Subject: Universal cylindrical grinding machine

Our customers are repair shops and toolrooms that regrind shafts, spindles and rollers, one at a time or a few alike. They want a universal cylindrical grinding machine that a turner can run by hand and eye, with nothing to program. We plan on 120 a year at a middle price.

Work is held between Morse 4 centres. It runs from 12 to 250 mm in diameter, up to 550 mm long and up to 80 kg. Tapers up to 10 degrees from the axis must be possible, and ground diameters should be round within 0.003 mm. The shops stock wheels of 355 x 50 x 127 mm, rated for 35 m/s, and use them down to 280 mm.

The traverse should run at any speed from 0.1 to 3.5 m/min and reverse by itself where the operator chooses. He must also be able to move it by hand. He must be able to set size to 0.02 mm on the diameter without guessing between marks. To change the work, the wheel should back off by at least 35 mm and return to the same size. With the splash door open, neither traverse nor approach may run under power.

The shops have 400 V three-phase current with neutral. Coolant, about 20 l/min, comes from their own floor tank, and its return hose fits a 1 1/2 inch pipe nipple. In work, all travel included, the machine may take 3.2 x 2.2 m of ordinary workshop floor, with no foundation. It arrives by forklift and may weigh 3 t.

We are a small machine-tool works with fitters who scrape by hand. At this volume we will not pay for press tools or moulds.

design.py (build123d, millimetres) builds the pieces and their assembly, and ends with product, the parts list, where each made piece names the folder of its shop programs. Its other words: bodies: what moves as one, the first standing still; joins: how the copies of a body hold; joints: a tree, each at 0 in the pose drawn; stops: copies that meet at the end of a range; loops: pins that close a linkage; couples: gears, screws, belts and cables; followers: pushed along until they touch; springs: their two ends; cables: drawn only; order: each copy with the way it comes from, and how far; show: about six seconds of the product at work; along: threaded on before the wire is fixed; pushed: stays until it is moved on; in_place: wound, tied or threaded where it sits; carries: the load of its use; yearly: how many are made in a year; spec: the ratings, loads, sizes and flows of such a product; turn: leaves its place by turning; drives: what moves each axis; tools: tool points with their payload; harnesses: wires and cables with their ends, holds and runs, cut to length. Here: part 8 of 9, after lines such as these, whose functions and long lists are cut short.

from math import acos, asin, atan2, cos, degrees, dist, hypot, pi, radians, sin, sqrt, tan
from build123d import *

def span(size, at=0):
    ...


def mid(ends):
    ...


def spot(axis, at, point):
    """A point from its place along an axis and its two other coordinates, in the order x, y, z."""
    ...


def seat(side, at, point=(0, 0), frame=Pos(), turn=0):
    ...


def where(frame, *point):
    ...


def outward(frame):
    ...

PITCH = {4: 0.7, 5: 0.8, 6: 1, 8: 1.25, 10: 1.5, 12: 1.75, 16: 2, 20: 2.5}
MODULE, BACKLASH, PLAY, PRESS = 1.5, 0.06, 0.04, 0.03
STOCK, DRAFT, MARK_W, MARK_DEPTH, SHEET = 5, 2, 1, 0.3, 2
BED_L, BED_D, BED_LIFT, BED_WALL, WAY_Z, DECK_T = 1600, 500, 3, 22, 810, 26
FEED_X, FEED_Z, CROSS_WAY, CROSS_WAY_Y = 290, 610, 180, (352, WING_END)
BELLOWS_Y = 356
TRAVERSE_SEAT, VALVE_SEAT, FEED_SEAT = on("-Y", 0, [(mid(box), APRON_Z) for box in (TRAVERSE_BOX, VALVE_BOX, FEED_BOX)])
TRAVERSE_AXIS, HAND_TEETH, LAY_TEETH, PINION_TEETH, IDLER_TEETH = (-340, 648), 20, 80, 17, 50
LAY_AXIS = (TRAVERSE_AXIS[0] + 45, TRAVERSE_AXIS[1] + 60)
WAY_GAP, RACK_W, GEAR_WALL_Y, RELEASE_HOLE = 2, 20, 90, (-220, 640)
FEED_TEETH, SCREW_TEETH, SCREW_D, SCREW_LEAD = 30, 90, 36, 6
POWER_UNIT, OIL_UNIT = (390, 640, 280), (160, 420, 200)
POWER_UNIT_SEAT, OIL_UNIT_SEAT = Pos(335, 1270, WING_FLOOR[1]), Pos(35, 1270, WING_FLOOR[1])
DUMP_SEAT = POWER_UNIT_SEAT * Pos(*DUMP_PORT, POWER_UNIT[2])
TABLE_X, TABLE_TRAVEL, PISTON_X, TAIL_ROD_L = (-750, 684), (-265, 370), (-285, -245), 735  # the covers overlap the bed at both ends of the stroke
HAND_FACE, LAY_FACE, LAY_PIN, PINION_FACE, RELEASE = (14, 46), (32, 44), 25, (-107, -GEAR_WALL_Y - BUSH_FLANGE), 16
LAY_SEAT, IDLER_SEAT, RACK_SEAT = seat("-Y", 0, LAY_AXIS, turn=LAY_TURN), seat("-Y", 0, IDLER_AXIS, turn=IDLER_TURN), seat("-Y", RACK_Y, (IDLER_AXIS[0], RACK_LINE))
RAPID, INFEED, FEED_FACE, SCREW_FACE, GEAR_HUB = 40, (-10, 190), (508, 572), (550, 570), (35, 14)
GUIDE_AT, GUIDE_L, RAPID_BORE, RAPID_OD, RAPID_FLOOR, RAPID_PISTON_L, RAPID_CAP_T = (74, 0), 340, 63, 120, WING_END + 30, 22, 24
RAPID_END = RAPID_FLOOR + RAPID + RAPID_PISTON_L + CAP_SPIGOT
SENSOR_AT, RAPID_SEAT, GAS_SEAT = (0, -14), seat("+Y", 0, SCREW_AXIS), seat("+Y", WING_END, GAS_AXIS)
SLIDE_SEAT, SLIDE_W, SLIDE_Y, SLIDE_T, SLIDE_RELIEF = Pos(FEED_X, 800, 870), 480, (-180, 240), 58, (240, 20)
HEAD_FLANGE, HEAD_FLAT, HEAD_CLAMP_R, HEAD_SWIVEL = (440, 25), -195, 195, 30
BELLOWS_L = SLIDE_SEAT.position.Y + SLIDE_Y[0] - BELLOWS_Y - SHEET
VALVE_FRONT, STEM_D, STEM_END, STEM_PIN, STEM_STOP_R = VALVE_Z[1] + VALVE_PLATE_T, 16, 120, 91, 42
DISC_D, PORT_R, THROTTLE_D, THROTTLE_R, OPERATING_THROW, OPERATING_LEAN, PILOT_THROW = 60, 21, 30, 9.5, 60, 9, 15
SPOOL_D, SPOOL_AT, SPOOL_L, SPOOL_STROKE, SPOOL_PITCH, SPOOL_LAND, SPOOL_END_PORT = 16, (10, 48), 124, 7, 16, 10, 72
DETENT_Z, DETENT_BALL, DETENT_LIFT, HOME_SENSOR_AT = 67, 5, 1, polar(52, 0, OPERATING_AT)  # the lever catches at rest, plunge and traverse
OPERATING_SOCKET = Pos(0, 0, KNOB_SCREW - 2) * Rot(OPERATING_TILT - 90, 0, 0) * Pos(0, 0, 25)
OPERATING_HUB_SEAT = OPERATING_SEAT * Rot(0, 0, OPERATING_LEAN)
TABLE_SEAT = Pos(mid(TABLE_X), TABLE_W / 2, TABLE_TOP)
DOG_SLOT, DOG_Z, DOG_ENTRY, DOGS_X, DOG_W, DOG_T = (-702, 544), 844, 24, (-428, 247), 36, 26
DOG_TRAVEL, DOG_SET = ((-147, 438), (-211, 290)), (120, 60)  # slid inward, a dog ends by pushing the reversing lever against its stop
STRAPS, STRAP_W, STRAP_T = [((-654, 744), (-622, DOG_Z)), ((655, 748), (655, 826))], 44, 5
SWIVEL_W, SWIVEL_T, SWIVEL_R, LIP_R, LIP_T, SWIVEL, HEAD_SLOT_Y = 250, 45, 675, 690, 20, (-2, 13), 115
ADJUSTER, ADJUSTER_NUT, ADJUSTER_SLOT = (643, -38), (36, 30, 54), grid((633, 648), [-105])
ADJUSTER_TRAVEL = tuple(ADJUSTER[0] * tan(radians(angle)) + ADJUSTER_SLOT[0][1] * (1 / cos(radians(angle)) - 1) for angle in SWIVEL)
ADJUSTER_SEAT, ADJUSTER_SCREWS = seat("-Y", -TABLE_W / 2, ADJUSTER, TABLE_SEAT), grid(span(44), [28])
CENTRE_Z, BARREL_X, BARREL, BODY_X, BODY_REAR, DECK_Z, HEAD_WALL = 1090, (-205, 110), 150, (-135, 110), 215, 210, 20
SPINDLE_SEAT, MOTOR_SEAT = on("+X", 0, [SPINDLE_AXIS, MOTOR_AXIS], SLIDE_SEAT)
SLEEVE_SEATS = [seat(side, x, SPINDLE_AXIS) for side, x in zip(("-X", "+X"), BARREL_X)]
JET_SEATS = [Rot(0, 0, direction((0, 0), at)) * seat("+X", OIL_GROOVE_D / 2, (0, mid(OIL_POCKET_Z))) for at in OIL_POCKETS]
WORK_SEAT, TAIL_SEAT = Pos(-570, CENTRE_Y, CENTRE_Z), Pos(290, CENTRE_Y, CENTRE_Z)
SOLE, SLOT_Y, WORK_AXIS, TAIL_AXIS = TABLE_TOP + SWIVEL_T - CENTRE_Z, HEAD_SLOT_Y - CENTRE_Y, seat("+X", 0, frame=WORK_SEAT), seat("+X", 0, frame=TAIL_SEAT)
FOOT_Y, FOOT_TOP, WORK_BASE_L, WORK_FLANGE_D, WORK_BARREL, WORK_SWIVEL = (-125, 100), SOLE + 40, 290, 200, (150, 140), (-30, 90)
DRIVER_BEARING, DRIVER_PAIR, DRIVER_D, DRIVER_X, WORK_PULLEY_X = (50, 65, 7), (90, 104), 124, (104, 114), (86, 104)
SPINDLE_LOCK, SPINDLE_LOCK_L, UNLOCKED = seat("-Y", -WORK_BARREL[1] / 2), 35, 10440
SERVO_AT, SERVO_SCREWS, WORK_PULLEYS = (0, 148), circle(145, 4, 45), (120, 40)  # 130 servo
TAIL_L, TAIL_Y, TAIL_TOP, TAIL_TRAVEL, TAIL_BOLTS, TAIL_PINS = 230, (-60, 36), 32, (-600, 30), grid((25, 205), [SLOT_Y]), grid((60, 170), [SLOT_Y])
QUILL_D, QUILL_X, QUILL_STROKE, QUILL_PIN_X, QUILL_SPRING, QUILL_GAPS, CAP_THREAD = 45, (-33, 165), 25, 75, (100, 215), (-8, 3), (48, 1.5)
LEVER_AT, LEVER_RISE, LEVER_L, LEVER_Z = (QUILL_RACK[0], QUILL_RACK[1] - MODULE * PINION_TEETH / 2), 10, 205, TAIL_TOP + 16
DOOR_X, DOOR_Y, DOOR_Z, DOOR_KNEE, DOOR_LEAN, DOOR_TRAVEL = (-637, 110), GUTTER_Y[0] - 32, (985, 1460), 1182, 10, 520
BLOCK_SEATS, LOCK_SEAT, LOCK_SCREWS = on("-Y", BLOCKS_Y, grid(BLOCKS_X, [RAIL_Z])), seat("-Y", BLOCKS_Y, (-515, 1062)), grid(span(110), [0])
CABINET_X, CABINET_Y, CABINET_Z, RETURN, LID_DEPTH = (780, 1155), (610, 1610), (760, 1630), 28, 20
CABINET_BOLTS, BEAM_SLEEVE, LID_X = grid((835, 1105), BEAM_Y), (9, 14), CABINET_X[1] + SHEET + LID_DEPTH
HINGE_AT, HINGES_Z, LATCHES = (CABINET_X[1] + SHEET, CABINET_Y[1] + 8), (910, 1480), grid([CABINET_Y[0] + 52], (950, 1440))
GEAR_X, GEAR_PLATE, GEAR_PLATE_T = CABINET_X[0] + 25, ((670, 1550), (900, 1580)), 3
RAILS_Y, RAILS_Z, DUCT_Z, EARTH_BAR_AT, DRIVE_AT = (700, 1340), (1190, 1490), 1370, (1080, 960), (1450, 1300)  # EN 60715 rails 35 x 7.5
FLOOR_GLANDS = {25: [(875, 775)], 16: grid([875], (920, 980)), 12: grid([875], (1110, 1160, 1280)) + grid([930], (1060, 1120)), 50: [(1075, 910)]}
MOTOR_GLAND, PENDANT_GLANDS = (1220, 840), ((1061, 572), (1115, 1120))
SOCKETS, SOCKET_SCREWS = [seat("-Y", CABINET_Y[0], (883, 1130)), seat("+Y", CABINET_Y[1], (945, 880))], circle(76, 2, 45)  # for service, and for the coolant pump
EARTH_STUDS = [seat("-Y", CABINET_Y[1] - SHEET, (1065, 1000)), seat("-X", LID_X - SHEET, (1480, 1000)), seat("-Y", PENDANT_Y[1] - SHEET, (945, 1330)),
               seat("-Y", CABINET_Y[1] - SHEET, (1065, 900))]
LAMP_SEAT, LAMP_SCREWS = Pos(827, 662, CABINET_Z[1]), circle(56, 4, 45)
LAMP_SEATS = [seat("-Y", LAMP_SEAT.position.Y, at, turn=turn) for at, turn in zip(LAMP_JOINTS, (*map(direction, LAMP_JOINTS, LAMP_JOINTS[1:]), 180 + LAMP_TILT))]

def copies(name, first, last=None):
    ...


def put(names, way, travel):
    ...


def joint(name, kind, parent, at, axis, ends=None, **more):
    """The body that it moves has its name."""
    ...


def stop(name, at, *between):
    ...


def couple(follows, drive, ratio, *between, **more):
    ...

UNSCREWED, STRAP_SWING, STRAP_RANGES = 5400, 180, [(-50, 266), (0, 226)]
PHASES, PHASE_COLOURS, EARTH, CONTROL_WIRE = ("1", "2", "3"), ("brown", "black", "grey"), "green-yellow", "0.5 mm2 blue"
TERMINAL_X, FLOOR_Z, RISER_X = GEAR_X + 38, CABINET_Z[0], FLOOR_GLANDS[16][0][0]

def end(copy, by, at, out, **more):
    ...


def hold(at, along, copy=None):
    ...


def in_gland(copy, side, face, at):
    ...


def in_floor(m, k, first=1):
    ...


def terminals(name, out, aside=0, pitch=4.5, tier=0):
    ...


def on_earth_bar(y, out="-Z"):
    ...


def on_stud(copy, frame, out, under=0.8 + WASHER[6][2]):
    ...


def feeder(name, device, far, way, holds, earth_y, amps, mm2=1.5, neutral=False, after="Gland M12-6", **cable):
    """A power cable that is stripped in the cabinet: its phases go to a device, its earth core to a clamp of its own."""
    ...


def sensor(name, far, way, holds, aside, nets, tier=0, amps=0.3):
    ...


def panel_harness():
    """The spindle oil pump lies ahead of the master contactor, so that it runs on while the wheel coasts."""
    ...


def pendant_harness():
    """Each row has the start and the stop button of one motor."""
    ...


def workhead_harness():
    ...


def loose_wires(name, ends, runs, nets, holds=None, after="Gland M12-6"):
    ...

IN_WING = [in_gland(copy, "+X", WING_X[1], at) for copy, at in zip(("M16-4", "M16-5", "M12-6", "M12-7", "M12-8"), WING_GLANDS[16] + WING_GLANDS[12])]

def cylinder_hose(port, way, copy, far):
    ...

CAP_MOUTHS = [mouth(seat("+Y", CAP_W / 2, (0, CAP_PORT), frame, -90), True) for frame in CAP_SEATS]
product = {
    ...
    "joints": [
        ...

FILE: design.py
        joint("right strap", "hinge", "frame", spot("Y", 0, STRAPS[1][0]), "+Y", STRAP_RANGES[1], after={"right strap screw": UNSCREWED}, holds_by=["Washer M8-2", "Right strap-1"]),
        joint("swivel table", "hinge", "table", where(TABLE_SEAT, 0, 0, 0), "+Z", SWIVEL, holds_by=["Toe clamp-1", "Swivel table-1"]),
        joint("swivel nut", "slide", "table", where(TABLE_SEAT, ADJUSTER[0], ADJUSTER_SLOT[0][1], ADJUSTER[1]), "+Y", ADJUSTER_TRAVEL),
        joint("swivel screw", "hinge", "table", where(ADJUSTER_SEAT, 0, 0, -15), "-Y"),
        joint("wheelhead", "hinge", "infeed", where(SLIDE_SEAT, 0, 0, 0), "+Z", span(2 * HEAD_SWIVEL), holds_by=["Washer M16-3", "Wheelhead-1"]),
        joint("wheel", "hinge", "wheelhead", where(SPINDLE_SEAT, 0, 0, BARREL_X[1]), "+X"),
        joint("wheel motor", "hinge", "wheelhead", where(MOTOR_SEAT, 0, 0, 0), "+X"),
        joint("workhead", "hinge", "swivel table", where(WORK_SEAT, 0, 0, FOOT_TOP), "+Z", WORK_SWIVEL, holds_by=["Toe clamp-3", "Workhead-1"]),
        joint("spindle lock", "screw", "workhead", where(WORK_SEAT * SPINDLE_LOCK, 0, 0, 0), "-Y", (0, UNLOCKED), pitch=PITCH[8], comes_out=True),
        joint("work spindle", "hinge", "workhead", where(WORK_SEAT, 0, 0, 0), "+X", after={"spindle lock": UNLOCKED}),
        joint("work", "hinge", "workhead", where(WORK_SEAT, mid(DRIVER_PAIR), 0, 0), "+X"),
        joint("work motor", "hinge", "workhead", where(WORK_SEAT, 0, *SERVO_AT), "+X"),
        joint("tailstock", "slide", "swivel table", where(TAIL_SEAT, 0, SLOT_Y, SOLE), "+X", TAIL_TRAVEL, holds_by=["Tee nut 14-3", "Swivel table-1"], comes_out=True),
        joint("quill", "slide", "tailstock", where(TAIL_SEAT, 0, 0, 0), "+X", (0, QUILL_STROKE)),
        joint("quill lever", "hinge", "tailstock", where(TAIL_SEAT, *LEVER_AT, 0), "-Z"),
        joint("door", "slide", "swivel table", where(BLOCK_SEATS[0], 0, 0, 20), "-X", (0, DOOR_TRAVEL)),
        joint("cabinet door", "hinge", "frame", (*HINGE_AT, HINGES_Z[0]), "+Z", (0, 216), holds_by="hand"),
        *[joint(name, "hinge", "cabinet door", (LID_X, *at), "-X", (0, 90), holds_by=[f"Latch cam-{k}", f"Latch-{k}"]) for k, name, at in zip((1, 2), ("lower latch", "upper latch"), LATCHES)],
        joint("lamp arm", "hinge", "frame", where(LAMP_SEATS[0], 0, 0, 0), "+Y", (-8, 70), holds_by=["Lamp foot-1", "Lamp arm-1"]),
        joint("lamp forearm", "hinge", "lamp arm", where(LAMP_SEATS[1], 0, 0, 0), "+Y", (-12, 90), holds_by=["Lamp arm-1", "Lamp forearm-1"]),
        joint("lamp head", "hinge", "lamp forearm", where(LAMP_SEATS[2], 0, 0, 0), "+Y", (-45, 45), holds_by=["Lamp forearm-1", "Lamp head-1"]),
    ],
    "stops": [
        stop("table", TABLE_TRAVEL[0], "Piston-1", "Cylinder cap-1"), stop("table", TABLE_TRAVEL[1], "Piston-1", "Cylinder cap-2"),
        stop("left dog", DOG_TRAVEL[0][0], "Dog-1", "Left strap-1"), stop("left dog", DOG_TRAVEL[0][1], "Dowel 5x50-1", "Dowel 6x20-4"),
        stop("right dog", DOG_TRAVEL[1][0], "Dowel 5x50-1", "Dowel 6x20-5"), stop("right dog", DOG_TRAVEL[1][1], "Dog-2", "Table-1"),
        stop("release", RELEASE, "Lay gear-1", "Flanged bush-1"), stop("release", 0, "Lay shaft-1", "Flanged bush-2"),
        stop("rapid", 0, "Rapid piston-1", "Rapid cap-1"), stop("rapid", RAPID, "Rapid piston-1", "Rapid cylinder-1"),
        stop("infeed", INFEED[0], "Feed nut-1", "Thrust housing-1"), stop("infeed", INFEED[1], "Feed nut-1", "Stop collar-1"),
        stop("dead stop", 0, "Dowel 8x80-1", "Dowel 6x20-1"), stop("dead stop", 90, "Dowel 8x50-1", "Feed housing-1"),
        stop("operating lever", 0, "Dowel 5x70-1", "Dowel 6x20-2"), stop("operating lever", OPERATING_THROW, "Dowel 5x70-1", "Dowel 6x20-3"),
        stop("reversing lever", -PILOT_THROW, "Dowel 5x50-1", "Dowel 6x20-4"), stop("reversing lever", PILOT_THROW, "Dowel 5x50-1", "Dowel 6x20-5"),
        stop("reversing spool", -SPOOL_STROKE, "Reversing spool-1", "Spool plug-1"), stop("reversing spool", SPOOL_STROKE, "Reversing spool-1", "Spool plug-2"),
        *[stop("swivel nut", at, "Swivel nut-1", "Table-1") for at in ADJUSTER_TRAVEL],
        stop("quill", 0, "Quill-1", "Dowel 6x12-1"), stop("quill", QUILL_STROKE, "Quill-1", "Spring cap-1"),
        stop("door", 0, "Buffer-1", "Rail block-1"), stop("door", DOOR_TRAVEL, "Buffer-2", "Rail block-2"),
    ],
    "couples": [
        couple("idler", "table", -360 / (pi * MODULE * IDLER_TEETH), "Idler-1", "Rack-1"),
        couple("lay shaft", "idler", -IDLER_TEETH / PINION_TEETH, "Lay shaft-1", "Idler-1"),
        couple("traverse wheel", "lay shaft", -LAY_TEETH / HAND_TEETH, "Traverse shaft-1", "Lay gear-1"),
        couple("feed screw", "infeed", 360 / SCREW_LEAD, "Feed screw-1", "Feed nut-1", left=True),
        couple("feed wheel", "feed screw", -SCREW_TEETH / FEED_TEETH, "Feed pinion-1", "Screw gear-1"),
        couple("swivel screw", "swivel nut", 360 / PITCH[16], "Swivel screw-1", "Swivel nut-1"),
        couple("wheel motor", "wheel", None, "Motor pulley-1", "Spindle pulley-1", belt="Vee belt-1"),
        couple("work motor", "work", None, "Servo pulley-1", "Work pulley-1", belt="Ribbed belt-1"),
        couple("quill lever", "quill", 360 / (pi * MODULE * PINION_TEETH), "Quill pinion-1", "Quill-1"),
    ],
    "springs": [
        {"copy": "Return spring-1", "from": ["frame", where(LAY_SEAT, 0, 0, 0)], "to": ["lay shaft", where(LAY_SEAT, 0, 0, LAY_FACE[0])]},
        {"copy": "Bellows-1", "from": ["frame", (FEED_X, BELLOWS_Y + SHEET, WAY_Z + 45)], "to": ["infeed", (FEED_X, BELLOWS_Y + SHEET + BELLOWS_L, WAY_Z + 45)]},
        {"copy": "Quill spring-1", "from": ["quill", where(TAIL_SEAT, QUILL_SPRING[0], 0, 0)], "to": ["tailstock", where(TAIL_SEAT, QUILL_SPRING[1], 0, 0)]},
    ],
    "drives": [
        {"joint": "table", "by": ["Cylinder tube-1", "Piston-1"], "rated": 2200, "peak": 2200, "speed": 67},
        {"joint": "release", "by": ["Release cylinder-1", "Release plunger-1"], "rated": 170, "peak": 170, "speed": 50},
        {"joint": "rapid", "by": ["Rapid cylinder-1", "Rapid piston-1"], "rated": 3900, "peak": 3900, "speed": 20},
        {"joint": "wheel", "by": ["Wheel motor-1", "Wheel motor shaft-1"], "rated": 19.9, "peak": 45, "speed": 10800},
        {"joint": "work", "by": ["Servo motor-1", "Servo shaft-1"], "rated": 16, "peak": 40, "speed": 1800},
    ],
    "loops": [
        {"between": ["swivel table", "swivel nut"], "type": "slot", "at": where(TABLE_SEAT, ADJUSTER[0], ADJUSTER_SLOT[0][1], 5), "axis": (0, 0, 1), "along": (1, 0, 0)},
    ],
    "followers": [
        {"joint": "reversing lever", "between": ["Striker-1", "Dog screw-1", "Dog screw-2"], "pushed": True},
        {"joint": "detent", "between": ["Detent ball-1", "Operating disc-1"], "toward": -1},
    ],
    "order": [
        {"put": ["Bed-1"]}, put(copies("Levelling pad", 1, 3), "-Y", 130), put(copies("Levelling pad", 4, 7), "+Y", 200), put(copies("Thin nut M20", 1, 3), "-Y", 130),
        put(copies("Thin nut M20", 4, 7), "+Z", 30), {"put": copies("Hex screw M20x80", 1, 3), "path": [[0, 0, 72], [0, -130, 0]]},
        put(copies("Hex screw M20x80", 4, 7), "+Z", 85),
        {"group": "hydraulic unit", "steps": [
            {"put": ["Hydraulic unit-1"]}, put(["Dump valve-1"], "+Z", 40), put(copies("Straight fitting", 1, 3), "+Z", 100),]},
        put(["@hydraulic unit"], "+Y", 750), put(copies("Hex screw M8x20", 1, 2), "+Z", 25),
        {"group": "spindle oil unit", "steps": [
            {"put": ["Spindle oil unit-1"]}, put(copies("Straight fitting", 4, 6), "+Z", 100),]},
        put(["@spindle oil unit"], "+Y", 750), put(copies("Hex screw M8x20", 3, 4), "+Z", 25), put(copies("Round cover", 1, 2), "-Y", 100),
        put(copies("Button screw M6x12", 1, 4), "-Y", 17), put(["Square cover-1"], "-Y", 100), put(copies("Button screw M6x16", 1, 4), "-Y", 21),
        put(["Front plate-1"], "-Y", 100), put(["Data plate-1"], "-Y", 100), put(copies("Button screw M4x10", 1, 4), "-Y", 15), put(["Flanged bush-1"], "-Y", 30),
        put(["Flanged bush-2"], "+Y", 26), {"put": ["Lay shaft-1"], "path": [[0, 135, 0], [0, 0, 150]]},
        {"group": "table cylinder", "steps": [
            {"put": ["Cylinder tube-1"]},
            {"group": "piston", "steps": [
                {"put": ["Piston-1"]}, put(["O-ring 45x2.5-1"], "+X", 30),]},
            put(["@piston"], "-X", 280),
            {"group": "left cap", "steps": [
                {"put": ["Cylinder cap-1"]}, put(["O-ring 45x2.5-2"], "+X", 30), put(["O-ring 25x2.5-1"], "-X", 30), put(["O-ring 25x2.5-2"], "-X", 30),
                put(["Elbow fitting-1"], "+Z", 100),]},
            put(["@left cap"], "-X", 30),
            {"group": "right cap", "steps": [
                {"put": ["Cylinder cap-2"]}, put(["O-ring 45x2.5-3"], "-X", 30), put(["O-ring 25x2.5-3"], "+X", 30), put(["O-ring 25x2.5-4"], "+X", 30),
                put(["Elbow fitting-2"], "+Z", 100),]},
            put(["@right cap"], "+X", 30), put(copies("Tie rod", 1, 4), "+X", 810), put(copies("Nut M8", 1, 4), "-X", 30), put(copies("Nut M8", 5, 8), "+X", 30),]},
        put(["@table cylinder"], "+Z", 200), put(copies("Cap screw M8x25", 1, 4), "+Z", 30), put(["Tail rod-1"], "-X", 500), put(["Piston rod-1"], "+X", 1150),
        {"put": ["Idler-1"], "path": [[0, 20, 0], [0, 0, 120]]}, {"put": ["Idler stud-1"], "path": [[0, 56, 0], [0, 0, 100]]}, put(["Return spring-1"], "-Y", 100),
        put(["Lay gear-1"], "-Y", 100), put(["Dowel 5x35-1"], (0.9998, 0.0, 0.0173), 40),
        {"group": "traverse housing", "steps": [
            {"put": ["Traverse housing-1"]}, put(["Traverse carrier-1"], "-Y", 100), put(copies("Cap screw M6x20", 1, 3), "+Y", 25), put(["Flanged bush-3"], "-Y", 100),
            put(["Flanged bush-4"], "+Y", 100), put(["Traverse shaft-1"], "+Y", 150), put(["Release cylinder-1", "Release plunger-1"], "+Y", 100),]},
        put(["@traverse housing"], "-Y", 120), put(["Grease plug-1"], "-Y", 20), put(copies("Dowel 6x30", 1, 2), "-Y", 120), put(copies("Cap screw M8x100", 1, 4), "-Y", 105),
        put(["Key 16x28-1"], (0.2978, 0.0, 0.9546), 30),
        {"group": "traverse wheel", "steps": [
            {"put": ["Traverse wheel-1"]}, put(["Wheel rim-1"], "-Y", 100), put(["Wheel handle-1"], "-Y", 100),]},
        put(["@traverse wheel"], "-Y", 110), put(["Wheel cap-1"], "-Y", 100), put(copies("Flanged bush", 5, 6), "+Y", 30),
        {"group": "feed housing", "steps": [
            {"put": ["Feed housing-1"]}, put(["Feed carrier-1"], "-Y", 100), put(copies("Cap screw M6x20", 4, 6), "+Y", 25), put(["Flanged bush-7"], "-Y", 100),
            put(["Flanged bush-8"], "+Y", 100), put(["Dowel 6x20-1"], "+Z", 25),
            {"group": "stop shaft", "steps": [
                {"put": ["Stop shaft-1"]}, put(["O-ring 11x2.5-1"], "-Z", 210),]},
            put(["@stop shaft"], "+Z", 220), put(["Dowel 8x80-1"], "+X", 85), put(["Dowel 8x50-1"], "+X", 20),]},
        put(["@feed housing"], "-Y", 120), put(copies("Dowel 6x30", 3, 4), "-Y", 120), put(copies("Cap screw M8x100", 5, 8), "-Y", 105), put(["Feed shaft-1"], "-Y", 800),
        {"put": ["Feed pinion-1"], "path": [[0, 90, 0], [0, 0, 260]]}, put(["Dowel 5x35-2"], (0.4067, 0.0, 0.9135), 40), put(["Key 16x28-2"], (0.4067, 0.0, 0.9135), 30),
        {"group": "feed wheel", "steps": [
            {"put": ["Feed wheel-1"]}, put(["Wheel rim-2"], "-Y", 100), put(["Wheel handle-2"], "-Y", 100), put(["Dial-1"], "+Y", 70), put(["Dowel 8x50-2"], "+Y", 55),
            put(["Dial clip-1"], "+Y", 50), put(["Dial knob-1"], "-Y", 100),]},
        put(["@feed wheel"], "-Y", 110), put(["Wheel cap-2"], "-Y", 100),
        {"group": "feed screw", "steps": [
            {"put": ["Feed screw-1"]}, put(["Feed nut-1"], "+Y", 150), put(["Nut bracket-1"], "+Y", 150), put(copies("Cap screw M6x25", 1, 4), "-Y", 30),
            put(["Stop collar-1"], "-Y", 260), put(["Set screw M6x10-1"], "+Z", 15), put(["Screw gear-1"], "-Y", 130), put(["Dowel 5x35-3"], "+X", 40),
            put(["Thrust housing-1"], "+Y", 100), put(["Thrust inner ring-1", "Thrust outer ring-1"], "+Y", 60), put(["Thrust inner ring-2", "Thrust outer ring-2"], "+Y", 60),
            put(["Thrust nut-1"], "+Y", 100), put(["Thrust spacer-1"], "+Y", 100), put(["Thrust plate-1"], "+Y", 100), put(copies("Cap screw M6x30", 1, 4), "+Y", 35),]},
        {"put": ["@feed screw"], "path": [[0, 40, 0], [0, 0, 220]]}, put(["Guide rod-1"], "+Y", 330), put(["Rapid rod-1"], "+Y", 330),
        {"group": "rapid cylinder", "steps": [
            {"put": ["Rapid cylinder-1"]}, put(["O-ring 25x2.5-5"], "-Y", 30), put(["Rapid throttle-1"], "+Z", 100),]},
        put(["@rapid cylinder"], "+Y", 120),
        {"group": "rapid piston", "steps": [
            {"put": ["Rapid piston-1"]}, put(["O-ring 58x2.5-1"], "+Y", 30),]},
        put(["@rapid piston"], "+Y", 60),
        {"group": "rapid cap", "steps": [
            {"put": ["Rapid cap-1"]}, put(["O-ring 58x2.5-2"], "-Y", 30), put(["Straight fitting-7"], "+Y", 100), put(["Rapid sensor-1"], "+Y", 100),]},
        put(["@rapid cap"], "+Y", 40), put(copies("Cap screw M10x140", 1, 4), "+Y", 145), put(["Gas spring-1", "Gas spring rod-1"], "+Y", 420),
        put(copies("Cap screw M6x16", 1, 2), "+Y", 21), put(["Wheel slide-1"], "+Z", 100), put(copies("Cap screw M10x45", 1, 4), "+Z", 50), put(["Pivot pin-1"], "+Z", 100),
        put(["Slide cover-1"], "+Z", 100), put(copies("Button screw M6x12", 5, 8), "+Z", 17), put(["Bellows frame-1"], "+Z", 100),
        put(copies("Button screw M6x12", 9, 10), "+Z", 17), put(["Bellows-1"], "+Z", 100),
        {"group": "valve block", "steps": [
            {"put": ["Valve block-1"]}, put(["Reversing spool-1"], "+X", 200), put(["Spool plug-1"], "-X", 100), put(["Spool plug-2"], "+X", 100),
            put(["Operating disc-1"], "-Y", 100), put(["O-ring 11x2.5-2"], "-Y", 50), put(["Pilot disc-1"], "-Y", 100), put(["O-ring 11x2.5-3"], "-Y", 50),
            put(["Throttle disc-1"], "-Y", 100), put(["O-ring 11x2.5-4"], "-Y", 50), put(["Throttle disc-2"], "-Y", 100), put(["O-ring 11x2.5-5"], "-Y", 50),
            put(["Throttle disc-3"], "-Y", 100), put(["O-ring 11x2.5-6"], "-Y", 50), put(copies("O-ring 65x2.5", 1, 2) + copies("O-ring 35x2.5", 1, 3), "-Y", 50),
            put(copies("Check valve", 1, 2), "+Y", 20), put(["Detent-1", "Detent ball-1"], "+Z", 30),
            put(["Valve plate-1"], "-Y", 100), put(["Home sensor-1"], "-Y", 35), put(["Port plate-1"], "+Y", 100),
            put(copies("Cap screw M6x80", 1, 6), "-Y", 85), put(copies("Straight fitting", 8, 15), "+Y", 100), put(["Dowel 5x70-1"], "+X", 20), put(["Dowel 5x50-1"], "+X", 20),
            put(copies("Dowel 6x20", 2, 5), "-Y", 25), put(copies("Pillar M4x12", 1, 4), "-Y", 17),]},
        put(["@valve block"], "-Y", 60), put(copies("Cap screw M8x100", 9, 12), "-Y", 105), put(["Valve cover-1"], "-Y", 130), put(["Valve facia-1"], "-Y", 30),
        put(copies("Button screw M4x8", 1, 4), "-Y", 13), put(copies("Valve knob", 1, 3), "-Y", 100), put(copies("Set screw M8x12", 1, 3), "-Z", 17),
        put(["Operating hub-1"], "-Y", 100), put(["Dowel 5x40-1"], outward(seat("+X", 0, frame=OPERATING_HUB_SEAT)), 45),
        *[put([name], outward(OPERATING_HUB_SEAT * OPERATING_SOCKET), 100) for name in ("Operating lever-1", "Operating grip-1")],
        {"group": "reversing lever", "steps": [
            {"put": ["Reversing lever-1"]}, put(["Striker-1"], "+Y", 100), put(["Nut M10-1"], "-Y", 30),]},
        put(["@reversing lever"], "-Y", 40), put(["Dowel 5x40-2"], "+X", 45),
        {"group": "table", "steps": [
            {"put": ["Table-1"]}, put(copies("Table spout", 1, 2), "+Y", 20),
            put(["Rack-1"], "-Z", 100), put(copies("Cap screw M6x60", 1, 6), "+Z", 65), put(["Pivot pin-2"], "+Z", 100), put(["Swivel nut-1"], "+Z", 100),
            put(["Dowel 16x30-1"], "+Z", 35), put(["Swivel screw-1"], "-Y", 240), put(["Swivel flange-1"], "-Y", 100), put(copies("Button screw M6x16", 5, 6), "-Y", 21),
            put(["Swivel knob-1"], "-Y", 100), put(["Set screw M6x20-1"], "+X", 25), put(["Rod bracket-1"], "+X", 100), put(copies("Cap screw M10x35", 1, 4), "+X", 40),
            put(["Left way cover-1"], "+Z", 100), put(["Right way cover-1"], "+Z", 100), {"put": copies("Cover bar", 1, 2), "path": [[-24, 0, 0], [0, 0, -150]]},
            {"put": copies("Cover bar", 3, 4), "path": [[24, 0, 0], [0, 0, -150]]},]},
        put(["@table"], "+Z", 200), put(["Washer M16-1"], "+X", 400), put(["Nut M16-1"], "+X", 400),
        {"put": ["Tee nut 10-1"], "path": [[DOG_SLOT[0] - DOGS_X[0], 0, 0], [0, -30, 0]]}, {"put": ["Tee nut 10-2"], "path": [[DOG_SLOT[1] - DOGS_X[1], 0, 0], [0, -30, 0]]},
        {"put": ["Tee nut 10-3"], "path": [[DOG_SLOT[0] - STRAPS[0][1][0], 0, 0], [0, -30, 0]]}, put(copies("Dog", 1, 2), "-Y", 100), put(["Dog lever-1"], "-Y", 100),
        put(["Nut M10-2"], "-X", 30), put(["Dog screw-1"], "-X", 70), put(["Dog lever-2"], "-Y", 100), put(["Nut M10-3"], "+X", 30), put(["Dog screw-2"], "+X", 70),
        put(["Left strap-1"], "-Y", 100), put(["Washer M8-1"], "-Y", 10), put(["Button screw M8x20-1"], "-Y", 25), put(["Button screw M8x16-1"], "-Y", 21),
        {"put": ["Right strap-1"], "path": [[0, 0, -40], [0, -150, 0]]}, put(["Washer M8-2"], "-Y", 10), put(["Button screw M8x20-2"], "-Y", 25),
        put(["Button screw M8x16-2"], "-Y", 21), put(["Swivel table-1"], "+Z", 100), put(copies("Toe clamp", 1, 2), "+Z", 100),
        put(copies("Hex screw M12x55", 1, 2), "+Z", 60), put(["Gauge post-1"], "+Z", 100), put(["Cap screw M8x60-1"], "+Z", 65),
        {"group": "gauge arm", "steps": [
            {"put": ["Gauge arm-1"]}, put(["Gauge holder-1"], "-Z", 100), put(["Button screw M6x16-7"], "+Z", 21), put(["Cap screw M6x16-3"], "+X", 21),]},
        put(["@gauge arm"], "+Z", 100), put(["Gauge lever-1"], "+Z", 100),
        {"group": "wheelhead", "steps": [
            {"put": ["Wheelhead-1"]},
            *[{"group": f"spindle bearing {n + 1}", "steps": [
                {"put": [f"Spindle bearing-{n + 1}"]}, *[put([f"Oil jet-{len(JET_SEATS) * n + k + 1}"], outward(frame * jet), 15) for k, jet in enumerate(JET_SEATS)],]}
              for n, frame in enumerate(SLEEVE_SEATS)],
            put(["@spindle bearing 1"], "-X", 110), put(["@spindle bearing 2"], "+X", 110), put(["Wheel spindle-1"], "+X", 480),
            {"group": "wheel end cap", "steps": [
                {"put": ["Wheel end cap-1"]}, put(["Lip seal-1"], "-X", 100),]},
            put(["@wheel end cap"], "-X", 130),
            {"group": "pulley end cap", "steps": [
                {"put": ["Pulley end cap-1"]}, put(["Lip seal-2"], "+X", 100), put(["Thrust ring-1"], "-X", 100),]},
            put(["@pulley end cap"], "+X", 130), put(copies("Button screw M8x60", 1, 4), "+X", 65),
            {"group": "wheel guard", "steps": [
                {"put": ["Guard back-1"]}, put(["Guard rim-1"], "-X", 100), put(copies("Guard boss", 1, 3), "-X", 130), put(["Coolant cock-1"], "-X", 100),
                put(["Cock nut-1"], "+X", 100),]},
            put(["@wheel guard"], "-X", 130), put(copies("Button screw M8x50", 1, 4), "-X", 55), put(copies("Elbow fitting", 3, 4), "+Z", 100),
            put(["Straight fitting-16"], "+Y", 100),]},
        put(["@wheelhead"], "+Z", 100), put(copies("Washer M16", 2, 3), "+Z", 10), put(copies("Hex screw M16x50", 1, 2), "+Z", 55),
        {"group": "wheel motor", "steps": [
            {"put": ["Motor base-1"]}, put(["Wheel motor-1", "Wheel motor shaft-1"], "+Z", 100), {"put": copies("Hex screw M10x30", 1, 2), "path": [[0, 0, 31], [0, -60, 0]]},
            {"put": copies("Hex screw M10x30", 3, 4), "path": [[0, 0, 31], [0, 90, 0]]}, put(["Motor shutter-1"], "+X", 120),
            *[{"put": [f"Hex screw M6x12-{k}"], "path": [[0, 0, 13], [0, way, 0]]} for k, way in ((1, -60), (2, 60))], put(["Key 28x45-1"], "+Z", 30), put(["Motor pulley-1"], "+X", 100),
            put(["Set screw M8x12-4"], "+Y", 17),]},
        put(["@wheel motor"], "+Z", 100), put(copies("Washer M12", 1, 4), "+Z", 10), put(copies("Hex screw M12x35", 1, 4), "+Z", 40), put(["Spindle pulley-1"], "+X", 100),
        put(["Pulley nut-1"], "+X", 100),
        {"group": "wheel", "steps": [
            {"put": ["Wheel hub-1"]}, put(["Grinding wheel-1"], "-X", 100), put(["Wheel flange-1"], "-X", 100), put(copies("Cap screw M8x30", 1, 6), "-X", 35),
            put(["Balance weight-1"], "-X", 30) | {"turn": {"at": where(SPINDLE_SEAT, 0, 0, 0), "axis": (1, 0, 0), "angle": 180}},
            put(["Balance weight-2"], "-X", 30) | {"turn": {"at": where(SPINDLE_SEAT, 0, 0, 0), "axis": (1, 0, 0), "angle": 60}},
            put(["Balance weight-3"], "-X", 30) | {"turn": {"at": where(SPINDLE_SEAT, 0, 0, 0), "axis": (1, 0, 0), "angle": -60}}, put(copies("Set screw M6x10", 2, 4), "-X", 15),]},
        put(["@wheel"], "-X", 130), put(["Wheel nut-1"], "-X", 100), put(["Guard cover-1"], "-X", 100), put(copies("Cap screw M8x20", 1, 3), "-X", 25),
        put(["Belt guard back-1"], "+X", 140), {"put": copies("Vee belt", 1, 3), "in_place": "wound"}, put(copies("Belt guard stay", 1, 2), "+X", 100),
        {"group": "belt guard", "steps": [
            {"put": ["Belt guard side-1"]}, put(["Belt guard band-1"], "-X", 140),]},
        put(["@belt guard"], "+X", 140), put(copies("Button screw M8x16", 3, 4), "+X", 21), put(["Splash screen-1"], "+Y", 100),
        put(copies("Button screw M8x16", 5, 8), "+Y", 21), put(copies("Tee nut 14", 1, 2), "+X", 1400),
        {"group": "workhead base", "steps": [
            {"put": ["Workhead base-1"]}, put(copies("Dowel 14x24", 1, 2), "-Z", 29), put(["Pivot pin-3"], "+Z", 100), put(["Dowel 8x24-1"], "+Z", 29),
            put(["Splash wing-1"], "-Y", 100), put(copies("Cap screw M8x12", 1, 2), "-Y", 17),]},
        put(["@workhead base"], "+Z", 100), put(copies("Washer M12", 5, 6), "+Z", 10), put(copies("Hex screw M12x60", 1, 2), "+Z", 65), put(["Cable clip-1"], "+Z", 100),
        put(["Button screw M5x8-1"], "+Z", 13),
        {"group": "workhead", "steps": [
            {"put": ["Workhead-1"]}, put(["Work inner ring-1", "Work outer ring-1"], "+X", 30), put(["Work front plate-1"], "+X", 100), put(copies("Cap screw M8x20", 4, 7), "+X", 25),
            put(["Work spindle-1"], "+X", 230), put(["Work spacer-1"], "-X", 200), put(["Work inner ring-2", "Work outer ring-2"], "-X", 80), put(["Work nut-1"], "-X", 100),
            put(["Cap screw M8x35-1"], "-Y", 40),
            {"group": "servo", "steps": [
                {"put": ["Servo plate-1"]}, put(["Servo motor-1", "Servo shaft-1"], "-X", 70), put(copies("Cap screw M8x20", 8, 11), "-X", 25), put(["Key 22x40-1"], "+Z", 10),
                put(["Servo pulley-1"], "+X", 100), put(["Set screw M6x8-1"], "+Y", 13),]},
            put(["@servo"], "-X", 250), put(copies("Cap screw M8x20", 12, 15), "+X", 25), put(["Work back plate-1"], "-X", 100), put(copies("Button screw M8x20", 3, 6), "-X", 25),
            {"group": "driver pulley", "steps": [
                {"put": ["Work pulley-1"]}, *[put([f"Driver inner ring-{k}", f"Driver outer ring-{k}"], "+X", 20) for k in (1, 2)],]},
            put(["@driver pulley"], "+X", 40), put(["Driver clip-1"], "+X", 20), {"put": ["Ribbed belt-1"], "in_place": "wound"}, put(["Driver plate-1"], "+X", 100),
            put(copies("Cap screw M6x16", 4, 6), "+X", 21), put(["Nut M10-4"], "+X", 30), put(["Cap screw M10x80-1"], "+X", 85), put(copies("Pillar M6x30", 1, 2), "+X", 15),
            put(["Driver guard-1"], "+X", 120), put(copies("Button screw M6x10", 1, 2), "+X", 15), put(copies("Cover stay", 1, 2), "-X", 100),
            {"group": "work cover", "steps": [
                {"put": ["Work cover side-1"]}, put(["Work cover band-1"], "+X", 100), put(["Work cover back-1"], "+X", 100),]},
            put(["@work cover"], "-X", 100), put(copies("Button screw M8x16", 9, 10), "-X", 21), put(["Dead centre-1"], "+X", 120),]},
        put(["@workhead"], "+Z", 100), put(copies("Toe clamp", 3, 4), "+Z", 60), put(copies("Hex screw M12x55", 3, 4), "+Z", 60), put(copies("Tee nut 14", 3, 4), "+X", 400),
        {"group": "tailstock", "steps": [
            {"put": ["Tailstock-1"]}, put(copies("Dowel 14x24", 3, 4), "-Z", 29), put(["Quill-1"], "-X", 180), put(["Dowel 6x12-1"], "+Z", 17), put(["Dead centre-2"], "-X", 120),
            put(["Quill spring-1"], "+X", 150), put(["Spring cap-1"], "+X", 100), put(["Spring screw-1"], "+X", 100),
            put(["Quill pinion-1"], "+Z", 100), put(["Tailstock plate-1"], "+Z", 100),
            put(copies("Button screw M6x12", 11, 14), "+Z", 17), put(["Oil cup-1"], "+Z", 100), put(["Diamond-1"], "+Y", 100), put(["Hood post-1"], "+Z", 100),
            put(["Quill hood-1"], "-Y", 100), put(copies("Button screw M6x12", 15, 16), "-Y", 17), put(["Quill hub-1"], "+Z", 100), put(["Dowel 5x40-3"], "-Y", 45),
            put(["Quill lever-1"], (0.9848, 0.0, 0.1736), 100), put(["Quill grip-1"], (0.9848, 0.0, 0.1736), 100),]},
        put(["@tailstock"], "+Z", 100), put(copies("Washer M12", 7, 8), "+Z", 10), put(copies("Hex screw M12x60", 3, 4), "+Z", 65),
        {"group": "gutter", "steps": [
            {"put": ["Gutter-1"]}, put(["Gutter end-1"], "-X", 20), put(["Gutter end-2"], "+X", 20),
            put(copies("Panel bracket", 1, 4), "-Y", 100), put(copies("Hex screw M8x16", 1, 4), "-Y", 21), put(copies("Nut M8", 9, 12), "+Y", 20),]},
        put(["@gutter"], "-Y", 100), put(copies("Hex screw M8x16", 5, 9), "-Y", 21), put(["Door carrier-1"], "+Z", 100),
        put(copies("Cap screw M8x25", 5, 8), "+Z", 30), put(["Door lock-1"], "-Y", 100), put(copies("Cap screw M5x16", 1, 2), "+Y", 17),
        {"group": "door", "steps": [
            {"put": ["Door-1"]}, put(["Door bar-1"], "+Y", 50), put(copies("Door rib", 1, 2), "+Y", 60),
            put(copies("Weld stud M5x16", 1, 6), (0.0, 0.9848, -0.1736), 21), put(["Window pane-1"], (0.0, 0.9848, -0.1736), 100),
            put(copies("Washer M5", 1, 6), (0.0, 0.9848, -0.1736), 15), put(copies("Nut M5", 1, 6), (0.0, 0.9848, -0.1736), 30),
            put(["Window surround-1"], (0.0, -0.9848, 0.1736), 100), put(["Bow handle-1"], (0.0, -0.9848, 0.1736), 100),
            put(copies("Button screw M6x12", 17, 18), (0.0, 0.9848, -0.1736), 17), put(["Door rail-1", *copies("Rail block", 1, 2)], "+Y", 100),
            put(["Tongue pad-1"], "+Y", 100), put(["Lock tongue-1"], "+Y", 100),
            put(copies("Button screw M6x35", 1, 8), "-Y", 40), put(copies("Buffer", 1, 2), "+Y", 100),]},
        {"put": ["@door"], "path": [[-35, 0, 0], [0, -60, 0]]}, put(copies("Cap screw M5x16", 3, 10), "+Y", 17), put(["Splash panel-1"], "-Y", 100),
        put(copies("Button screw M6x12", 19, 22), "-Z", 17), put(copies("Nut M6", 1, 4), "+Z", 12), put(["Rear guard-1"], "+Y", 30),
        put(copies("Hex screw M8x16", 10, 11), "+Y", 21), put(["Conduit bracket-1"], "+Z", 100), put(copies("Button screw M6x16", 8, 9), "+Z", 21),
        put(copies("Nut M6", 5, 6), "-Z", 20), put(["Gland M50-1"], "-X", 15), put(["Gland nut M50-1"], "+X", 12), put(["Gland M50-2"], "-X", 30),
        put(["Gland M50-3"], "+X", 30),
        {"group": "front beam", "steps": [
            {"put": ["Beam plate-1"]}, put(["Cabinet beam-1"], "+X", 100), put(["Post arm-1"], "-Y", 100), put(copies("Beam sleeve", 1, 2), "+Z", 100),
            put(["Post foot-1"], "+Z", 100), put(["Pendant post-1"], "+Z", 100),]},
        put(["@front beam"], "+X", 100),

        {"group": "rear beam", "steps": [
            {"put": ["Beam plate-2"]}, put(["Cabinet beam-2"], "+X", 100), put(copies("Beam sleeve", 3, 4), "+Z", 100),]},
        put(["@rear beam"], "+X", 100), put(copies("Hex screw M12x30", 1, 8), "+X", 35),
        {"group": "cabinet", "steps": [
            {"put": ["Cabinet shell-1"]}, put(["Cabinet floor-1"], "-Z", 100), put(["Cabinet roof-1"], "+Z", 100), put(copies("Hinge knuckle", 1, 2), "+Y", 100),
            put(copies("Weld stud M8x35", 1, 4), "+X", 40), put(["Weld stud M6x16-1"], "-Y", 21), put(["Lock washer-1"], "-Y", 30), put(["Nut M6-7"], "-Y", 30),
            put(["Weld stud M6x16-2"], "-Y", 21), put(["Lock washer-2"], "-Y", 30), put(["Nut M6-8"], "-Y", 30), put(copies("Nut M8", 13, 16), "+X", 30),
            {"group": "switchgear", "steps": [
                {"put": ["Gear plate-1"]}, put(copies("Hat rail", 1, 2), "+X", 100), put(["Duct-1"], "+X", 100), put(copies("Button screw M5x8", 2, 7), "+X", 13),
                put(["Earth bar-1"], "+X", 100), put(copies("Cap screw M5x12", 1, 2), "+X", 17), put(["Servo drive-1"], "+X", 100), put(copies("Cap screw M5x12", 3, 4), "+X", 17),
                put(["Isolator-1"], "+X", 100), put(["Master contactor-1"], "+X", 100), put(["Wheel starter-1"], "+X", 100), put(copies("Pump starter", 1, 3), "+X", 100),
                put(["Drive starter-1"], "+X", 100), put(["Terminals-1"], "+X", 100), put(["Socket breaker-1"], "+X", 100), put(["Supply breaker-1"], "+X", 100),
                put(["Lamp supply-1"], "+X", 100), put(["Control supply-1"], "+X", 100), put(["Stop relay-1"], "+X", 100), put(["Guard relay-1"], "+X", 100),]},
            put(["@switchgear"], "+X", 420), put(copies("Nut M8", 17, 20), "+X", 30), put(["Gland M25-1"], "-Z", 15),
            {"put": ["Gland nut M25-1"], "path": [[0, 0, 60], [450, 0, 0]]}, put(copies("Gland M16", 1, 2), "-Z", 15),
            {"put": copies("Gland nut M16", 1, 2), "path": [[0, 0, 60], [450, 0, 0]]}, put(copies("Gland M12", 1, 5), "-Z", 15),
            {"put": copies("Gland nut M12", 1, 5), "path": [[0, 0, 60], [450, 0, 0]]}, put(["Gland M50-4"], "-Z", 15),
            {"put": ["Gland nut M50-2"], "path": [[0, 0, 60], [450, 0, 0]]}, put(["Gland M16-3"], "-X", 15), {"put": ["Gland nut M16-3"], "path": [[60, 0, 0], [450, 0, 0]]},
            put(["Gland M25-2"], "-Y", 15), {"put": ["Gland nut M25-2"], "path": [[0, 60, 0], [450, 0, 0]]}, put(["Service socket-1"], "-Y", 100),
            {"put": copies("Button screw M4x10", 5, 6), "path": [[0, 60, 0], [450, 0, 0]]}, put(["Coolant socket-1"], "+Y", 100),
            {"put": copies("Button screw M4x10", 7, 8), "path": [[0, -60, 0], [450, 0, 0]]},]},
        put(["@cabinet"], "+Z", 100), {"put": copies("Hex screw M8x100", 1, 4), "path": [[0, 0, 130], [450, 0, 0]]}, put(copies("Nut M8", 21, 24), "-Z", 20),
        put(["Tray-1"], "-Y", 100), put(copies("Button screw M6x12", 23, 24), "-Y", 17), {"put": copies("Nut M6", 9, 10), "path": [[0, 60, 0], [450, 0, 0]]},
        {"group": "hub puller", "steps": [
            {"put": ["Hub puller-1"]}, put(["Hex screw M16x50-3"], "+Z", 55),]},
        put(["@hub puller"], "+Z", 100), put(["Lamp foot-1", "Lamp arm-1", *copies("Lamp knob", 1, 2), "Lamp forearm-1", "Lamp head-1"], "+Z", 100),
        {"put": copies("Button screw M6x12", 25, 28), "path": [[0, 0, -34], [120, 0, 0], [0, 20, -30], [330, 0, 0]]},
        {"group": "pendant", "steps": [
            {"put": ["Pendant body-1"]}, put(copies("Clinch nut", 1, 6), "+Y", 10), put(["Pendant back-1"], "+Y", 100), put(["Weld stud M6x16-3"], "-Y", 21),
            put(["Lock washer-3"], "-Y", 30), put(["Nut M6-11"], "-Y", 30), put(["Pendant side-1"], "-X", 100), put(["Pendant side-2"], "+X", 100),
            put(["Pendant hood-1"], "+Z", 100),
            {"group": "post socket", "steps": [
                {"put": ["Post flange-1"]}, put(["Post socket-1"], "-Z", 100),]},
            put(["@post socket"], "-Z", 100), {"put": copies("Hex screw M6x12", 3, 6), "path": [[0, 0, 70], [0, -250, 0]]}, put(["Gland M25-3"], "-Z", 15),
            {"put": ["Gland nut M25-3"], "path": [[0, 0, 70], [-60, 0, 0], [0, -250, 0]]},]},
        put(["@pendant"], "+Z", 120), {"put": copies("Cap screw M8x12", 3, 4), "path": [[0, 16, 0], [-70, 0, 0], [0, -400, 0]]}, put(["Pendant gasket-1"], "-Y", 100),
        {"group": "button plate", "steps": [
            {"put": ["Button plate-1"]}, put(["Reset button-1", "Reset button cap-1"], "-Y", 100), put(["Speed knob-1", "Speed knob cap-1"], "-Y", 100),
            put(["Work selector-1", "Work selector cap-1"], "-Y", 100), put(["Stop button-1", "Stop button cap-1"], "-Y", 100),
            put([*copies("Blue button", 1, 4), *copies("Blue button cap", 1, 4)], "-Y", 100), put([*copies("Red button", 1, 4), *copies("Red button cap", 1, 4)], "-Y", 100),
            put(copies("Button nut", 1, 12), "+Y", 100),]},
        put(["@button plate"], "-Y", 100), put(copies("Button screw M4x10", 9, 14), "-Y", 15),
        {"group": "cabinet door", "steps": [
            {"put": ["Cabinet door-1"]}, put(copies("Hinge socket", 1, 2), "+Y", 100), put(["Weld stud M6x16-4"], "-X", 21), put(["Lock washer-4"], "-X", 30),
            put(["Nut M6-12"], "-X", 30), put(["Door seal-1"], "-X", 100), put(["Isolator handle-1"], "+X", 100), put(copies("Button screw M4x10", 15, 16), "-X", 15),
            put(copies("Latch", 1, 2), "+X", 100), put(copies("Latch nut", 1, 2), "-X", 100), put(copies("Latch cam", 1, 2), "-X", 35),]},
        put(["@cabinet door"], "+X", 100), put(["Dowel 8x80-2"], "+Z", 85), put(["Dowel 8x80-3"], "+Z", 85), put(copies("Gland M16", 4, 5), "+X", 30),
        put(copies("Gland M12", 6, 8), "+X", 30), put(["Hex screw M6x12-7"], "+X", 17), put(["Drain nipple-1"], "+Y", 100), put(["Hatch-1"], "+Y", 100),
        put(copies("Button screw M6x12", 29, 34), "+Y", 17),
    ],
    "harnesses": [
        cylinder_hose("left", [590, (-80, 105, 715), (-160, 130, 745), (-460, 150, 745)], "Elbow fitting-1", CAP_MOUTHS[0]),
        cylinder_hose("right", [265, (-20, 105, 720), (45, 160, 745)], "Elbow fitting-2", CAP_MOUTHS[1]),
        cylinder_hose("release", [700, (-126, 55, 600), (-150, 160, 520), (-225, 160, 520), (-220, 55, 600), spot("Y", 10, RELEASE_HOLE), (-215, -60, 680)],
                      "Release cylinder-1", ("frame", (LAY_AXIS[0] + 32, -72, LAY_AXIS[1]), (1, 0, 0))),
        panel_harness(), pendant_harness(), workhead_harness(),
        feeder("Mains", "isolator", {"by": "open", "at": (*FLOOR_GLANDS[25][0], 500), "out": (0, 0, 1)}, [255, "floor", 131], {"floor": in_floor(25, 0)}, 905, 16, 4, True, d=12.4),
        feeder("Wheel motor", "wheel", end("Wheel motor-1", "lead", where(MOTOR_SEAT, 160, 0, 0), "+Y"), [1020, (310, 1220, 1210), (450, 1330, 1090), (620, 1250, 900), "wall", 640, (965, 1140, 815), (950, 940, 785)],
               {"wall": in_gland("M16-3", "-X", CABINET_X[0], MOTOR_GLAND)}, 927, 8),
        feeder("Spindle oil pump", "oil", end("Spindle oil unit-1", "lead", where(OIL_UNIT_SEAT, 80, -320, OIL_UNIT[2] + 145), "+Z"), [580, (200, 920, 525), (420, 900, 525), "wing", 440, (810, 915, 540), "floor", 120],
               {"wing": IN_WING[0], "floor": in_floor(16, 0)}, 949, 1.1),
        feeder("Hydraulic pump", "hydraulic", end("Hydraulic unit-1", "lead", where(POWER_UNIT_SEAT, 100, -310, POWER_UNIT[2] + 120), "+X"), [180, "wing", 440, (810, 975, 540), "floor", 120],
               {"wing": IN_WING[1], "floor": in_floor(16, 1)}, 1000, 1.1),
        feeder("Coolant socket", "coolant", end("Coolant socket-1", "screw", where(SOCKETS[1], 0, 0, -28), "-Y"), [690, (955, 1380, 790), (925, 1110, 775), (880, 1045, 825)], {}, 1060, 0.6),
        sensor("Pressure switch", end("Spindle oil unit-1", "M12 4", where(OIL_UNIT_SEAT, 80, -260, OIL_UNIT[2] + 145), "+Z"),
               [550, (200, 1015, 530), (440, 1020, 525), "wing", 440, (810, 1125, 540), "floor", 440, (RISER_X + 10, 1210, 960)], {"wing": IN_WING[2], "floor": in_floor(12, 1)}, 22, ["Run wheel", "Oil pressure"]),
        sensor("Rapid sensor", end("Rapid sensor-1", "M12 4", where(RAPID_SEAT, *SENSOR_AT, RAPID_END + RAPID_CAP_T + 22), "+Y"),
               [890, (380, 1560, 670), (730, 1435, 620), (865, 1270, 630), "floor", 430, (RISER_X, 1260, 960)], {"floor": in_floor(12, 2)}, 40, ["Fused 24V", "0V", "Wheel back"]),
        sensor("Dump valve", end("Dump valve-1", "M12 4", where(DUMP_SEAT, 0, 0, 66), "+Z"), [225, (500, 830, 530), "wing", 610, (820, 930, 500), "floor", 485, (RISER_X - 20, 1240, 930)],
            {"wing": IN_WING[3], "floor": in_floor(12, 4)}, 48, ["Dump valve", "0V"], 1, 0.6),
        sensor("Home sensor", end("Home sensor-1", "lead", where(VALVE_SEAT, *HOME_SENSOR_AT, STEM_PIN - 33.3), "+Y"),
            [1250, (-45, 20, 708), (-42, 48, 660), (-30, 70, 560), (120, 400, 440), (250, 560, 450), (480, 635, 470), "wing", 740, (850, 800, 480), "floor", 510, (RISER_X - 20, 1210, 930)],
            {"wing": IN_WING[4], "floor": in_floor(12, 3)}, 28, ["Fused 24V", "0V", "Lever home"], 1),
        loose_wires("Drive supply", {"starter": terminals("work", "-Z", pitch=10), "bar": on_earth_bar(1250, "+Z"),
                                     "drive": end("Servo drive-1", "ferrule", (TERMINAL_X, DRIVE_AT[0], DRIVE_AT[1] - 88), "-Z", row=(0, 1, 0), pitch=8)},
                    [{"via": ["starter", 300, (GEAR_X + 15, 1160, 1025), "fork", 230, "drive"], "cover": "grey sleeve"}, ["bar", 130, "fork"]],
                    [(f"Drive L{k}", "starter drive", "1.5 mm2 black", 3) for k in PHASES] + [("PE", "bar drive", f"1.5 mm2 {EARTH}", 0)], {"fork": hold((GEAR_X + 15, 1340, 1025), "+Y")}),
        loose_wires("Service socket", {"breaker": terminals("socket", "+Z", pitch=18), "bar": on_earth_bar(905, "+Z"), "socket": end("Service socket-1", "ferrule", where(SOCKETS[0], 0, 0, -28), "+Y", row=(1, 0, 0), pitch=10)},
                    [{"via": ["socket", 32, "fork", 520, (895, 680, 1300), (875, 680, 1540), "breaker"], "cover": "grey sleeve"}, ["fork", 310, (845, 840, 1020), "bar"]],
                    [("Socket L", "breaker socket", "1.5 mm2 brown", 10), ("Socket N", "breaker socket", "1.5 mm2 blue", 10), ("PE", "bar socket", f"1.5 mm2 {EARTH}", 0)], {"fork": hold((883, 675, 1130), "+Y")}),
        loose_wires("Lamp", {"supply": terminals("lamp", "+Z"), "lamp": end("Lamp foot-1", "lead", where(LAMP_SEAT, 0, 0, 0), "-Z")}, [["lamp", 250, (855, 770, 1595), "supply"]],
                    [("Lamp 24V", "supply lamp", "0.75 mm2 brown", 2.9), ("Lamp 0V", "supply lamp", "0.75 mm2 blue", 2.9)]),
        loose_wires("Cabinet bond", {"bar": on_earth_bar(1230), "stud": on_stud("Weld stud M6x16-1", EARTH_STUDS[0], "-X")}, [["bar", 590, (835, 1330, 915), (875, 1570, 980), "stud"]], [("PE", "bar stud", f"4 mm2 {EARTH}", 0)]),
        loose_wires("Door bond", {"wall": on_stud("Weld stud M6x16-2", EARTH_STUDS[3], "-Z"), "door": on_stud("Weld stud M6x16-4", EARTH_STUDS[1], "-Z")},
                    [["wall", 440, (1085, 1570, 800), (1145, 1500, 830), "door"]], [("PE", "wall door", f"4 mm2 flex {EARTH}", 0)]),
